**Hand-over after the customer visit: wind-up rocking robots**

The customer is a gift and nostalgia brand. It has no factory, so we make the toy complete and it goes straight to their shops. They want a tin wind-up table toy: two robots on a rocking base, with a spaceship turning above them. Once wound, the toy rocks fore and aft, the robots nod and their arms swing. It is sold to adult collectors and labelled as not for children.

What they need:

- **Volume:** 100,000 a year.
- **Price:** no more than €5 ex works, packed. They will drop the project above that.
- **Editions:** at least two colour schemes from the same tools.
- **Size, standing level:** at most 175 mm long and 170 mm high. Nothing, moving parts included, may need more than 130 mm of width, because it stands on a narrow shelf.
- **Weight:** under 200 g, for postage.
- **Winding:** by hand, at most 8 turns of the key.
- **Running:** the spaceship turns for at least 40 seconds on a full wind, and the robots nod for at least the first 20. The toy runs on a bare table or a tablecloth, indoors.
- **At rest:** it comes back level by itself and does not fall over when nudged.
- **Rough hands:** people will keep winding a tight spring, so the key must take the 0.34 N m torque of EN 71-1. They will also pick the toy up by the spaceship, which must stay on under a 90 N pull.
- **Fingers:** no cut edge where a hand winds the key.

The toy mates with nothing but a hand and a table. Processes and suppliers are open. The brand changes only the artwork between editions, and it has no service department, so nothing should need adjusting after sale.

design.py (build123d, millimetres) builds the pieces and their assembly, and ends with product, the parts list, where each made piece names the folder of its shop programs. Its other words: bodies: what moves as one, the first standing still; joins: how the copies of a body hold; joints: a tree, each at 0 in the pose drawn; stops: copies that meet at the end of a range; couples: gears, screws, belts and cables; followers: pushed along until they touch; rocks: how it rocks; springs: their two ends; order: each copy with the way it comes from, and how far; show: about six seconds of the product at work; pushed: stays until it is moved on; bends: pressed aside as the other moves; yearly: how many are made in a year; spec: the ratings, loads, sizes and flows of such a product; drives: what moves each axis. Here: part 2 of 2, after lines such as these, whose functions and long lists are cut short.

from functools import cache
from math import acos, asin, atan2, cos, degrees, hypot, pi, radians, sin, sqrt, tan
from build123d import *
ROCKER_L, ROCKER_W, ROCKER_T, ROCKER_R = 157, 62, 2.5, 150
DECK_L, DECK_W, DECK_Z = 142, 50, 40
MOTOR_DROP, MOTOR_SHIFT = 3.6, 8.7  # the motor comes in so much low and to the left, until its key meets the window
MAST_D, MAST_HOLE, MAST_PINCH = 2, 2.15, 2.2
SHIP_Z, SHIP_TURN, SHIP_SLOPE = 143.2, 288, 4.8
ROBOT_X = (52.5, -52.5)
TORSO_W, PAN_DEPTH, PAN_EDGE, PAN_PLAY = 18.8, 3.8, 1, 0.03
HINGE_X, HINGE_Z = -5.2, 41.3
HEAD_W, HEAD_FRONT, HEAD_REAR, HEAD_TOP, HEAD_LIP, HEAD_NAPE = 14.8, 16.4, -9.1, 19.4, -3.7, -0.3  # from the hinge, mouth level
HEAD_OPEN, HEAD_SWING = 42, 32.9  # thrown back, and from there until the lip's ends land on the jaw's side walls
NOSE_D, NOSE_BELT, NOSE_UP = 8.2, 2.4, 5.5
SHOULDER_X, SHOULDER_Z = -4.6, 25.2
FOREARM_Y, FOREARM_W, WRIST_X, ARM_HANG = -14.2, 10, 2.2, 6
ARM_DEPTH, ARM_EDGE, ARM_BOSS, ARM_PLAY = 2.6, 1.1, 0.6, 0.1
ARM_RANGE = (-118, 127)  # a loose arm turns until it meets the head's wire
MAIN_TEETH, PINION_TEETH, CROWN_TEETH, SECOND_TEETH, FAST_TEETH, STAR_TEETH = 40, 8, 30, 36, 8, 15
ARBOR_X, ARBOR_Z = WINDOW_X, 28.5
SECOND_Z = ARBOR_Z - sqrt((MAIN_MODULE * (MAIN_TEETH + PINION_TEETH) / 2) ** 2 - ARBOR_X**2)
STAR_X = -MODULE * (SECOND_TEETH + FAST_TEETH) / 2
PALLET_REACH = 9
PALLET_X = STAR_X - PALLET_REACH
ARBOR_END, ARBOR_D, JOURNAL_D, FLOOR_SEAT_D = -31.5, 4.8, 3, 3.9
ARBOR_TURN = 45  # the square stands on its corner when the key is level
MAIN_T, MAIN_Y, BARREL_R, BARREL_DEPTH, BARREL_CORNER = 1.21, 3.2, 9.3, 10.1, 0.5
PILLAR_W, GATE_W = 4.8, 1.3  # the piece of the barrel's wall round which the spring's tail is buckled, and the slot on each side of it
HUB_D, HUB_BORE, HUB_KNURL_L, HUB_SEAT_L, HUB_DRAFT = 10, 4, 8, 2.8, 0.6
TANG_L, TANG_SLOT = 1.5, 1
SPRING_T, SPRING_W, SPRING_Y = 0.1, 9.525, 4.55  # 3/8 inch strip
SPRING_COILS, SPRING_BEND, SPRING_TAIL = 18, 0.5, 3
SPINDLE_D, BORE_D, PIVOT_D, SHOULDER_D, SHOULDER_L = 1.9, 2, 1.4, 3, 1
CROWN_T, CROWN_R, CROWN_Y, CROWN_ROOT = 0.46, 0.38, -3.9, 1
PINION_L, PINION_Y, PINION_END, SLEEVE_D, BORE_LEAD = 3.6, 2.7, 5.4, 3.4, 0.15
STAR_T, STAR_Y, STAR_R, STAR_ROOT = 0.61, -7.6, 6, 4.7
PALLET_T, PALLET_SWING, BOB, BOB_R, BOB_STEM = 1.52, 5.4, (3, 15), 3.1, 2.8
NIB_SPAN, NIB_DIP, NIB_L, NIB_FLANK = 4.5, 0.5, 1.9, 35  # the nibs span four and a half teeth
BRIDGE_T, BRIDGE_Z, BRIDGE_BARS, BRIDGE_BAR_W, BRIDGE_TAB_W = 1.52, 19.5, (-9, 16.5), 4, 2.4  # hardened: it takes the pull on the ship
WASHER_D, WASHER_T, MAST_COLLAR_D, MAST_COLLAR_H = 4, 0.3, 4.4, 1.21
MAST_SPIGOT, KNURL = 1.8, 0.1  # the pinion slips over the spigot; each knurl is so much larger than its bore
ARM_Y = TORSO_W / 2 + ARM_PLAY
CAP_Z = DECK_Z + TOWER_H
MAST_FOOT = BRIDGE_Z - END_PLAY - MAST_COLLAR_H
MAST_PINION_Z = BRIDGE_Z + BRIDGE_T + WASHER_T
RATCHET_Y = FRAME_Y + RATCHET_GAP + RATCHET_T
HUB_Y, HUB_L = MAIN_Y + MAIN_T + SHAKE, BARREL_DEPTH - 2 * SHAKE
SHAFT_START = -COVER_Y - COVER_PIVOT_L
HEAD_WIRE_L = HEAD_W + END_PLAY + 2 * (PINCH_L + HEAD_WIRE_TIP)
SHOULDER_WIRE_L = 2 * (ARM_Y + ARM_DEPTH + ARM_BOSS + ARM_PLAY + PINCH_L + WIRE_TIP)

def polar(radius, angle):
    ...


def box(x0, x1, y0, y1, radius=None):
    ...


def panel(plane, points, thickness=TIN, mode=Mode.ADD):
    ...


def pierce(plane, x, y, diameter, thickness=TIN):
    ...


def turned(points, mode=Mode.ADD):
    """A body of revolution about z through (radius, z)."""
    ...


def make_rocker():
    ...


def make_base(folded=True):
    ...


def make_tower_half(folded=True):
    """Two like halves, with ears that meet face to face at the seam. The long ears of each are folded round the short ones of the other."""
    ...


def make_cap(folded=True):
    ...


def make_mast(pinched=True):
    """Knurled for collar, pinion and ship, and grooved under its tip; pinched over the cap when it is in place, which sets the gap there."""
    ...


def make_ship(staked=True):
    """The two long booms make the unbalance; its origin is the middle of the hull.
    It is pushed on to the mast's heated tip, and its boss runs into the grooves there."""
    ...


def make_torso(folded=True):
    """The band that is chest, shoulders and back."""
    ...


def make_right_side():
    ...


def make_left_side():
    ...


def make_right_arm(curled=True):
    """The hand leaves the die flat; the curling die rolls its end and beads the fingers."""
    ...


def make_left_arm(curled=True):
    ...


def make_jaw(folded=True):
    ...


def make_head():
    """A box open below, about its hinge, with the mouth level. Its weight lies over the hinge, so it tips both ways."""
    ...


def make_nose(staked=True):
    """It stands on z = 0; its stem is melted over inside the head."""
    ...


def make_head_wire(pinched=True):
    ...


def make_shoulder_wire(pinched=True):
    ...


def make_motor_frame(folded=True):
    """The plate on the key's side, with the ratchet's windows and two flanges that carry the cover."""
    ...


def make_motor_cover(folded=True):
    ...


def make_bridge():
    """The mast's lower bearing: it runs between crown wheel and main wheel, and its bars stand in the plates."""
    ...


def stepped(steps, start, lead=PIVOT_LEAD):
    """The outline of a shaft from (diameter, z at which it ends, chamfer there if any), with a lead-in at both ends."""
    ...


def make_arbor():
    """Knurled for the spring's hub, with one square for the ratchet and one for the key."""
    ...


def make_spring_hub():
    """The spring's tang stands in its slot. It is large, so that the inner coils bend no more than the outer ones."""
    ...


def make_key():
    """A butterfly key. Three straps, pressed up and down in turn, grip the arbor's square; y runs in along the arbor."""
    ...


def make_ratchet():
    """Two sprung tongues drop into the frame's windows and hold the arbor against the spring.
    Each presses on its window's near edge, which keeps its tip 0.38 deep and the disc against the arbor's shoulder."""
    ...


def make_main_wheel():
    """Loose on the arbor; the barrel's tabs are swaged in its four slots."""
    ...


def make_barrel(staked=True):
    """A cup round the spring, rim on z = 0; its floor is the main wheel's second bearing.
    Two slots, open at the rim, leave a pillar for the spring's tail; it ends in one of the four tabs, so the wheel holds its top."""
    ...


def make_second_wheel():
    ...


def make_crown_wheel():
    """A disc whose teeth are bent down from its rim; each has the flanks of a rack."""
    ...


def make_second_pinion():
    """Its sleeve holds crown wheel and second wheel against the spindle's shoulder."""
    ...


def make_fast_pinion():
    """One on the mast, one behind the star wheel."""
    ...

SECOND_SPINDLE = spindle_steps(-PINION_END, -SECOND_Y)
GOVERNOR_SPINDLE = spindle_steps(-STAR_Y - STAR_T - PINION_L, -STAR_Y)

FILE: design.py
@cache
def make_second_spindle():
    with BuildPart() as spindle:
        turned(stepped(SECOND_SPINDLE, SHAFT_START))
    return spindle.part


@cache
def make_governor_spindle():
    with BuildPart() as spindle:
        turned(stepped(GOVERNOR_SPINDLE, SHAFT_START))
    return spindle.part


@cache
def make_star_wheel():
    with BuildPart() as star:
        panel(Plane.XY, [(*polar(STAR_ROOT if k % 2 else STAR_R + 0.1, 180 * k / STAR_TEETH), 0.3) for k in range(2 * STAR_TEETH)], STAR_T)
        pierce(Plane.XY, 0, 0, BORE_D, STAR_T)
    return star.part


@cache
def make_pallet():
    """The star's teeth throw its two nibs to and fro; the bob's inertia sets the speed."""
    span = NIB_SPAN * 180 / STAR_TEETH
    tip = Vector(PALLET_REACH, 0) + Vector(polar(STAR_R - NIB_DIP - 0.1, 180 - span))
    inner, outer = (tip + Vector(polar(NIB_L, 180 - span + flank)) for flank in (NIB_FLANK, -NIB_FLANK))
    hub = PALLET_REACH - STAR_R - 0.4
    upper = [(hub, 2, 2), (inner.X, inner.Y, 0.8), (tip.X, tip.Y, 0.15), (outer.X, outer.Y, 0.8)]
    lower = [(x, -y, r) for x, y, r in upper[::-1]]
    with BuildPart() as pallet:
        panel(Plane.XY, [(-hub, -2.5, 3), (3, -7.8, 1), *lower, *upper, (3.8, 7.8, 0.5), (BOB[0] + BOB_STEM / 2, BOB[1]), (BOB[0] - BOB_STEM / 2, BOB[1]), (-hub, 2, 3)], PALLET_T)
        with BuildSketch():
            with Locations(BOB):
                Circle(BOB_R)
        extrude(amount=PALLET_T)
        pierce(Plane.XY, 0, 0, BORE_D, PALLET_T)
    return pallet.part


def corner(a, b, opposite):
    """The angle of a triangle between its sides a and b."""
    return degrees(acos((a * a + b * b - opposite**2) / (2 * a * b)))


SPRING_INNER, SPRING_OUTER = (HUB_D + SPRING_T) / 2, BARREL_R - 1.5 * SPRING_T - 0.04
SPRING_PITCH = (SPRING_OUTER - SPRING_INNER) / SPRING_COILS
SPRING_ENTRY = degrees(asin(SPRING_BEND / (SPRING_INNER - SPRING_BEND)))
SPRING_START = (HUB_D / 2 - TANG_L, 0)
BUCKLE_R, TAIL_R = SPRING_OUTER + SPRING_BEND, BARREL_R - SPRING_T / 2
BUCKLE_ARC = degrees(asin(PILLAR_W / 2 / BARREL_R)) - corner(BUCKLE_R, BARREL_R, SPRING_BEND - SPRING_T / 2)  # the bight bears on the pillar's edge
SPRING_TANG = [  # from the hub's slot outward: a straight length, or (radius, degrees to the left)
    polar(SPRING_INNER - SPRING_BEND, SPRING_ENTRY)[0] - SPRING_START[0],
    (SPRING_BEND, 90 + SPRING_ENTRY),
    (SPRING_INNER, 180 - SPRING_ENTRY),
]
SPRING_COIL = [*[(SPRING_INNER + k * SPRING_PITCH / 2, 180) for k in range(1, 2 * SPRING_COILS + 1)], (SPRING_OUTER, BUCKLE_ARC)]
SPRING_BUCKLE = [  # out through one slot, back round the pillar, in through the other, and on between wall and coil
    (SPRING_BEND, -180),
    (BUCKLE_R + SPRING_BEND, -2 * BUCKLE_ARC),
    (SPRING_BEND, corner(BUCKLE_R, 2 * SPRING_BEND, TAIL_R + SPRING_BEND) - 180),
    (SPRING_BEND, corner(TAIL_R + SPRING_BEND, 2 * SPRING_BEND, BUCKLE_R)),
    (TAIL_R, -degrees(SPRING_TAIL / TAIL_R)),
]


@cache
def make_mainspring():
    """A strip 840 long with softened ends, drawn half wound: 22 coils when it lies tight on the hub, 16 when it is run down in the barrel."""
    with BuildPart() as spring:
        with BuildSketch():
            with BuildLine():
                ends = []
                for side in (-1, 1):
                    at, way = Vector(SPRING_START[0], side * SPRING_T / 2), Vector(1, 0)
                    ends.append(at)
                    for step in SPRING_TANG + SPRING_COIL + SPRING_BUCKLE:
                        if isinstance(step, tuple):
                            piece = JernArc(at, way, step[0] - side * SPRING_T / 2 * (1 if step[1] > 0 else -1), step[1])
                        else:
                            piece = Line(at, at + way * step)
                        at, way = piece @ 1, piece % 1
                    ends.append(at)
                Line(ends[0], ends[2])
                Line(ends[1], ends[3])
            make_face()
        extrude(amount=SPRING_W)
    return spring.part


@cache
def make_thrust_washer():
    with BuildPart() as washer:
        turned(box(MAST_HOLE / 2, WASHER_D / 2, 0, WASHER_T))
    return washer.part


@cache
def make_mast_collar():
    with BuildPart() as collar:
        turned(box((MAST_SPIGOT - KNURL) / 2, MAST_COLLAR_D / 2, 0, MAST_COLLAR_H))
    return collar.part


def across(x, y, z, turn=0):
    """The place of a piece whose z points to the key's side."""
    return Pos(x, y, z) * Rot(90, 0, 0) * Rot(0, 0, turn)


def meshed(turn, teeth, pinion_teeth, toward):
    """How far a pinion is turned to mesh with a wheel, from which it lies in the direction toward."""
    return toward + 180 + 180 / pinion_teeth - (turn - toward) * teeth / pinion_teeth


if __name__ == "__main__":
    robots = [Pos(x, 0, DECK_Z) for x in ROBOT_X]
    heads = [robot * Pos(HINGE_X, 0, HINGE_Z) * Rot(0, -HEAD_OPEN, 0) for robot in robots]
    second_turn = meshed(ARBOR_TURN, MAIN_TEETH, PINION_TEETH, degrees(atan2(SECOND_Z - ARBOR_Z, -ARBOR_X)))
    assembly = Compound(children=[
        Location() * make_base(),  # Base-1
        Location() * make_rocker(),  # Rocker-1
        *[Pos(0, 0, DECK_Z) * Rot(0, 0, turn) * make_tower_half() for turn in (0, 180)],  # Tower half
        Pos(0, 0, CAP_Z) * make_cap(),  # Cap-1
        Pos(0, 0, MAST_FOOT) * make_mast(),  # Mast-1
        Pos(0, 0, SHIP_Z) * Rot(0, 0, SHIP_TURN) * make_ship(),  # Ship-1
        *[robot * make_torso() for robot in robots],  # Torso
        *[robot * across(0, -TORSO_W / 2, 0) * make_right_side() for robot in robots],  # Right side
        *[robot * across(0, TORSO_W / 2, 0) * make_left_side() for robot in robots],  # Left side
        *[robot * across(SHOULDER_X, -ARM_Y, SHOULDER_Z, ARM_HANG) * make_right_arm() for robot in robots],  # Right arm
        *[robot * across(SHOULDER_X, ARM_Y, SHOULDER_Z, ARM_HANG) * make_left_arm() for robot in robots],  # Left arm
        *[robot * across(SHOULDER_X, SHOULDER_WIRE_L / 2, SHOULDER_Z) * make_shoulder_wire() for robot in robots],  # Shoulder wire
        *[robot * make_jaw() for robot in robots],  # Jaw
        *[head * make_head() for head in heads],  # Head
        *[head * Pos(HEAD_FRONT, 0, NOSE_UP) * Rot(0, 90, 0) * make_nose() for head in heads],  # Nose
        *[robot * across(HINGE_X, HEAD_WIRE_L / 2, HINGE_Z) * make_head_wire() for robot in robots],  # Head wire
        Location() * make_motor_frame(),  # Motor frame-1
        Location() * make_motor_cover(),  # Motor cover-1
        Pos(0, 0, BRIDGE_Z) * make_bridge(),  # Bridge-1
        across(ARBOR_X, 0, ARBOR_Z, ARBOR_TURN) * make_arbor(),  # Arbor-1
        Pos(ARBOR_X, ARBOR_END, ARBOR_Z) * make_key(),  # Key-1
        across(ARBOR_X, RATCHET_Y, ARBOR_Z) * make_ratchet(),  # Ratchet-1
        across(ARBOR_X, HUB_Y + HUB_L, ARBOR_Z, ARBOR_TURN) * make_spring_hub(),  # Spring hub-1
        across(ARBOR_X, SPRING_Y + SPRING_W, ARBOR_Z, ARBOR_TURN) * make_mainspring(),  # Mainspring-1
        across(ARBOR_X, MAIN_Y, ARBOR_Z, ARBOR_TURN) * make_main_wheel(),  # Main wheel-1
        across(ARBOR_X, MAIN_Y + MAIN_T, ARBOR_Z, ARBOR_TURN) * make_barrel(),  # Barrel-1
        across(0, 0, SECOND_Z) * make_second_spindle(),  # Second spindle-1
        across(0, PINION_END, SECOND_Z, second_turn) * make_second_pinion(),  # Second pinion-1
        across(0, CROWN_Y, SECOND_Z) * make_crown_wheel(),  # Crown wheel-1
        across(0, CROWN_Y, SECOND_Z) * make_second_wheel(),  # Second wheel-1
        Pos(0, 0, MAST_PINION_Z) * make_fast_pinion(),  # Fast pinion-1
        across(STAR_X, STAR_Y + STAR_T + PINION_L, SECOND_Z, meshed(0, SECOND_TEETH, FAST_TEETH, 180)) * make_fast_pinion(),  # Fast pinion-2
        *[across(x, 0, SECOND_Z) * make_governor_spindle() for x in (STAR_X, PALLET_X)],  # Governor spindle
        across(STAR_X, STAR_Y + STAR_T, SECOND_Z) * make_star_wheel(),  # Star wheel-1
        across(PALLET_X, STAR_Y + PALLET_T, SECOND_Z) * make_pallet(),  # Pallet-1
        Pos(0, 0, BRIDGE_Z + BRIDGE_T) * make_thrust_washer(),  # Thrust washer-1
        Pos(0, 0, MAST_FOOT) * make_mast_collar(),  # Mast collar-1
    ])

UP, DOWN, LEFT, RIGHT = [0, 0, 1], [0, 0, -1], [0, 1, 0], [0, -1, 0]
GOLD, DARK, BRIGHT = "#c2a23e paint", "#2a2825 paint", "steel"
HARD_STRIP = "structural steel S355"
ROBOTS = list(zip((1, 2), ("front", "rear"), ROBOT_X))
ROCK, ARM_SWING, STEP_UP = 10, 30, MAIN_TEETH / PINION_TEETH * CROWN_TEETH / FAST_TEETH


def made(name, material, finish, **more):
    return {name: {"folder": name.lower().replace(" ", "_"), "material": material, "finish": finish, **more}}


def put(copy, way=None, travel=30):
    return {"put": [copy], "from": way, "travel": travel} if way else {"put": [copy]}


def hinge(name, at, axis=LEFT, **more):
    return {"name": name, "type": "hinge", "on": "frame", "moves": name, "at": at, "axis": axis, **more}


def on_spring(radius, angle):
    x, z = polar(radius, angle)
    return [ARBOR_X + x, SPRING_Y + SPRING_W / 2, ARBOR_Z + z]


def beat(k):
    """Half a turn of the ship: the toy tips one way, and heads and arms follow."""
    forward = k % 2 == 0
    move = {"main wheel": (k + 1) * 180 / STEP_UP, "rock": ROCK if forward else -ROCK}
    for _, place, _ in ROBOTS:
        move[f"{place} head"] = HEAD_SWING if forward else 0
        move |= {f"{place} {hand} arm": -ARM_SWING if forward else ARM_SWING for hand in ("right", "left")}
    return {"move": move, "seconds": 0.23, "steady": True}


product = {
    "name": "Wind-up rocking robots",
    "yearly": 100000,
    "pieces": {
        **made("Base", "steel DC01", "#2b3263 paint", inside=DARK, set=True),
        **made("Rocker", "HIPS", "#f6e21a plastic"),
        **made("Tower half", "steel DC01", "#e9e5da paint", set=True),
        **made("Cap", "steel DC01", "#b3963f paint", set=True),
        **made("Mast", "cold-heading steel C10C", BRIGHT, set=True),
        **made("Ship", "PVC", "#a3e0cf plastic", set=True),
        **made("Torso", "steel DC01", GOLD, set=True),
        **made("Right side", "steel DC01", GOLD),
        **made("Left side", "steel DC01", GOLD),
        **made("Right arm", "steel DC01", GOLD),
        **made("Left arm", "steel DC01", GOLD),
        **made("Shoulder wire", "cold-heading steel C10C", BRIGHT, set=True),
        **made("Jaw", "steel DC01", GOLD, inside=DARK, set=True),
        **made("Head", "steel DC01", GOLD, inside=DARK),
        **made("Nose", "HIPS", "#45bbdd plastic", set=True),
        **made("Head wire", "cold-heading steel C10C", BRIGHT, set=True),
        **made("Motor frame", "steel DC01", "blackened steel", set=True),
        **made("Motor cover", "steel DC01", "blackened steel", set=True),
        **made("Bridge", "spring steel", "blackened steel"),
        **made("Arbor", "cold-heading steel C10C", BRIGHT),
        **made("Spring hub", "acetal (POM)", "#2a2825 plastic"),
        **made("Key", "steel DC01", "nickel"),
        **made("Ratchet", "spring steel", "blackened steel", flexible=True),
        **made("Mainspring", "spring steel", "blackened steel", flexible=True),
        **made("Main wheel", HARD_STRIP, BRIGHT),
        **made("Barrel", "steel DC01", BRIGHT, set=True),
        **made("Second spindle", "cold-heading steel C10C", BRIGHT),
        **made("Second pinion", "brass C360", "brass"),
        **made("Crown wheel", "spring steel", "blackened steel"),  # hardened after bending
        **made("Second wheel", HARD_STRIP, BRIGHT),
        **made("Fast pinion", "brass C360", "brass"),
        **made("Governor spindle", "cold-heading steel C10C", BRIGHT),
        **made("Star wheel", "brass C260", "brass"),
        **made("Pallet", "steel DC01", BRIGHT),
        **made("Thrust washer", "brass C260", "brass"),
        **made("Mast collar", "brass C260", "brass"),
    },
    "bodies": {
        "frame": ["Base-1"],
        "key": ["Arbor-1", "Key-1", "Ratchet-1", "Spring hub-1"],
        "main wheel": ["Main wheel-1", "Barrel-1", "Mainspring-1"],  # the spring's inner end turns with the key
        "second shaft": ["Second spindle-1", "Second pinion-1", "Crown wheel-1", "Second wheel-1"],
        "mast": ["Mast-1", "Ship-1", "Fast pinion-1", "Mast collar-1"],
        "star wheel": ["Governor spindle-1", "Star wheel-1", "Fast pinion-2"],
        "pallet": ["Governor spindle-2", "Pallet-1"],
        **{f"{place} head": [f"Head-{n}", f"Nose-{n}"] for n, place, _ in ROBOTS},
        **{f"{place} {hand.lower()} arm": [f"{hand} arm-{n}"] for n, place, _ in ROBOTS for hand in ("Right", "Left")},
    },
    "joins": [
        # tabs, put through slots and folded over
        *[[copy, "Base-1", "stake"] for copy in ("Tower half-1", "Tower half-2", "Torso-1", "Torso-2", "Motor frame-1", "Motor cover-1")],
        ["Base-1", "Rocker-1", "stake"],
        ["Tower half-1", "Tower half-2", "stake"],
        *[["Cap-1", f"Tower half-{n}", "stake"] for n in (1, 2)],
        ["Motor frame-1", "Motor cover-1", "stake"],
        *[[f"{a}-{n}", f"{b}-{n}", "stake"] for n in (1, 2) for a, b in (("Torso", "Right side"), ("Torso", "Left side"), ("Jaw", "Torso"))],
        # swaged, or melted over
        *[[f"Nose-{n}", f"Head-{n}", "stake"] for n in (1, 2)],
        ["Ship-1", "Mast-1", "stake"],
        ["Barrel-1", "Main wheel-1", "stake"],
        # pressed on: the key on its square, all others on knurls
        *[[copy, "Arbor-1", "press"] for copy in ("Key-1", "Spring hub-1")],
        *[[copy, "Mast-1", "press"] for copy in ("Fast pinion-1", "Mast collar-1")],
        *[[copy, "Second spindle-1", "press"] for copy in ("Second pinion-1", "Crown wheel-1", "Second wheel-1")],
        *[[copy, "Governor spindle-1", "press"] for copy in ("Star wheel-1", "Fast pinion-2")],
        ["Pallet-1", "Governor spindle-2", "press"],
    ],
    "joints": [
        hinge("key", [ARBOR_X, 0, ARBOR_Z], holds_by=["Ratchet-1", "Motor frame-1"]),
        hinge("main wheel", [ARBOR_X, MAIN_Y, ARBOR_Z]),
        hinge("second shaft", [0, 0, SECOND_Z]),
        hinge("mast", [0, 0, BRIDGE_Z], UP),
        hinge("star wheel", [STAR_X, 0, SECOND_Z]),
        hinge("pallet", [PALLET_X, 0, SECOND_Z], range=[-PALLET_SWING, PALLET_SWING]),
        *[hinge(f"{place} head", [x + HINGE_X, 0, DECK_Z + HINGE_Z], range=[0, HEAD_SWING]) for _, place, x in ROBOTS],
        *[hinge(f"{place} {hand} arm", [x + SHOULDER_X, side * (ARM_Y + ARM_DEPTH + ARM_BOSS), DECK_Z + SHOULDER_Z], range=list(ARM_RANGE)) for _, place, x in ROBOTS for hand, side in (("right", -1), ("left", 1))],
    ],
    "stops": [
        *[{"joint": f"{place} head", "at": at, "between": [f"Head-{n}", f"Jaw-{n}"]} for n, place, _ in ROBOTS for at in (0, HEAD_SWING)],
        *[{"joint": f"{place} {hand.lower()} arm", "at": at, "between": [f"{hand} arm-{n}", f"Head wire-{n}"]} for n, place, _ in ROBOTS for hand in ("Right", "Left") for at in ARM_RANGE],
    ],
    "couples": [
        {"follows": "second shaft", "drive": "main wheel", "ratio": -MAIN_TEETH / PINION_TEETH, "between": ["Second pinion-1", "Main wheel-1"]},
        {"follows": "mast", "drive": "second shaft", "ratio": CROWN_TEETH / FAST_TEETH, "between": ["Fast pinion-1", "Crown wheel-1"]},
        {"follows": "star wheel", "drive": "second shaft", "ratio": -SECOND_TEETH / FAST_TEETH, "between": ["Fast pinion-2", "Second wheel-1"]},
    ],
    "followers": [{"joint": "pallet", "between": ["Pallet-1", "Star wheel-1"], "pushed": True}],
    # The only supply is the hand-wound spring: there are no cables, boards or sensors, and no controller.
    "drives": [{"joint": "main wheel", "by": ["Motor frame-1", "Main wheel-1"], "rated": 0.013, "peak": 0.0167, "speed": 42}],
    "bends": [["Ratchet-1", "Motor frame-1"]],
    "springs": [{"copy": "Mainspring-1", "from": ["key", on_spring(SPRING_START[0], ARBOR_TURN)], "to": ["main wheel", on_spring(BUCKLE_R, ARBOR_TURN + 180 + BUCKLE_ARC)]}],
    "rocks": {"axis": LEFT, "centre": [0, 0, ROCKER_R], "range": [-20, 20]},  # at both ends it rides on the base's end tabs
    "order": [
        {"group": "second shaft", "steps": [put("Second spindle-1"), put("Second wheel-1", LEFT), put("Crown wheel-1", LEFT), put("Second pinion-1", LEFT)]},
        {"group": "star wheel", "steps": [put("Governor spindle-1"), put("Star wheel-1", LEFT), put("Fast pinion-2", LEFT)]},
        {"group": "pallet", "steps": [put("Governor spindle-2"), put("Pallet-1", LEFT)]},
        {"group": "mast", "steps": [put("Mast-1"), put("Fast pinion-1", DOWN), put("Thrust washer-1", DOWN), put("Bridge-1", DOWN), put("Mast collar-1", DOWN)]},
        # the spring comes from a winder into the open cup, where tang and tail are seen to enter their slots
        {"group": "barrel", "steps": [put("Barrel-1"), *[put(copy, RIGHT) for copy in ("Spring hub-1", "Mainspring-1", "Main wheel-1", "Arbor-1")]]},
        # built on the cover, in a nest that carries the mast and keeps the spindles upright; the frame meets arbor, closing tabs, bridge and pivots in turn
        {"group": "motor", "steps": [put("Motor cover-1"), *[put(copy, RIGHT, 60) for copy in ("@barrel", "@mast", "@second shaft", "@star wheel", "@pallet", "Ratchet-1", "Motor frame-1", "Key-1")]]},
        *[{"group": f"{place} head", "steps": [put(f"Head-{n}"), put(f"Nose-{n}", [polar(1, HEAD_OPEN)[0], 0, polar(1, HEAD_OPEN)[1]])]} for n, place, _ in ROBOTS],
        *[{"group": f"{place} robot", "steps": [put(f"Torso-{n}"), put(f"Jaw-{n}", UP), put(f"Right side-{n}", RIGHT), put(f"Left side-{n}", LEFT), put(f"Shoulder wire-{n}", RIGHT, 40), put(f"Right arm-{n}", RIGHT), put(f"Left arm-{n}", LEFT), put(f"@{place} head", UP), put(f"Head wire-{n}", RIGHT)]} for n, place, _ in ROBOTS],
        {"group": "tower", "steps": [put("Tower half-1"), put("Tower half-2", LEFT), put("Cap-1", UP)]},
        put("Base-1"),
        put("@front robot", UP),
        put("@rear robot", UP),
        {"put": ["@motor"], "path": [[0, 0, -MOTOR_DROP], [0, MOTOR_SHIFT, 0], [0, 0, -150]]},
        put("@tower", UP, 110),  # then the mast is pinched over the cap
        put("Rocker-1", DOWN),
        put("Ship-1", UP),  # the mast is gripped over the cap and its tip is heated, so that the motor takes none of the push
    ],
    "show": [{"move": {"key": 720}, "seconds": 1.5}, *[beat(k) for k in range(20)]],
    "spec": {
        "grams": 170,
        "work": [{"drive": "main wheel", "by": "spring", "out": "mast", "travel": 360 * STEP_UP, "newtons": 0.3, "rated": 13}],  # N mm: what the rocking takes from the mast, and the spring at half wind
        "loads": [{"joint": "key", "newton_metres": 0.34}],  # a hand that winds on when the spring is tight; the torque test of EN 71-1
    },
}
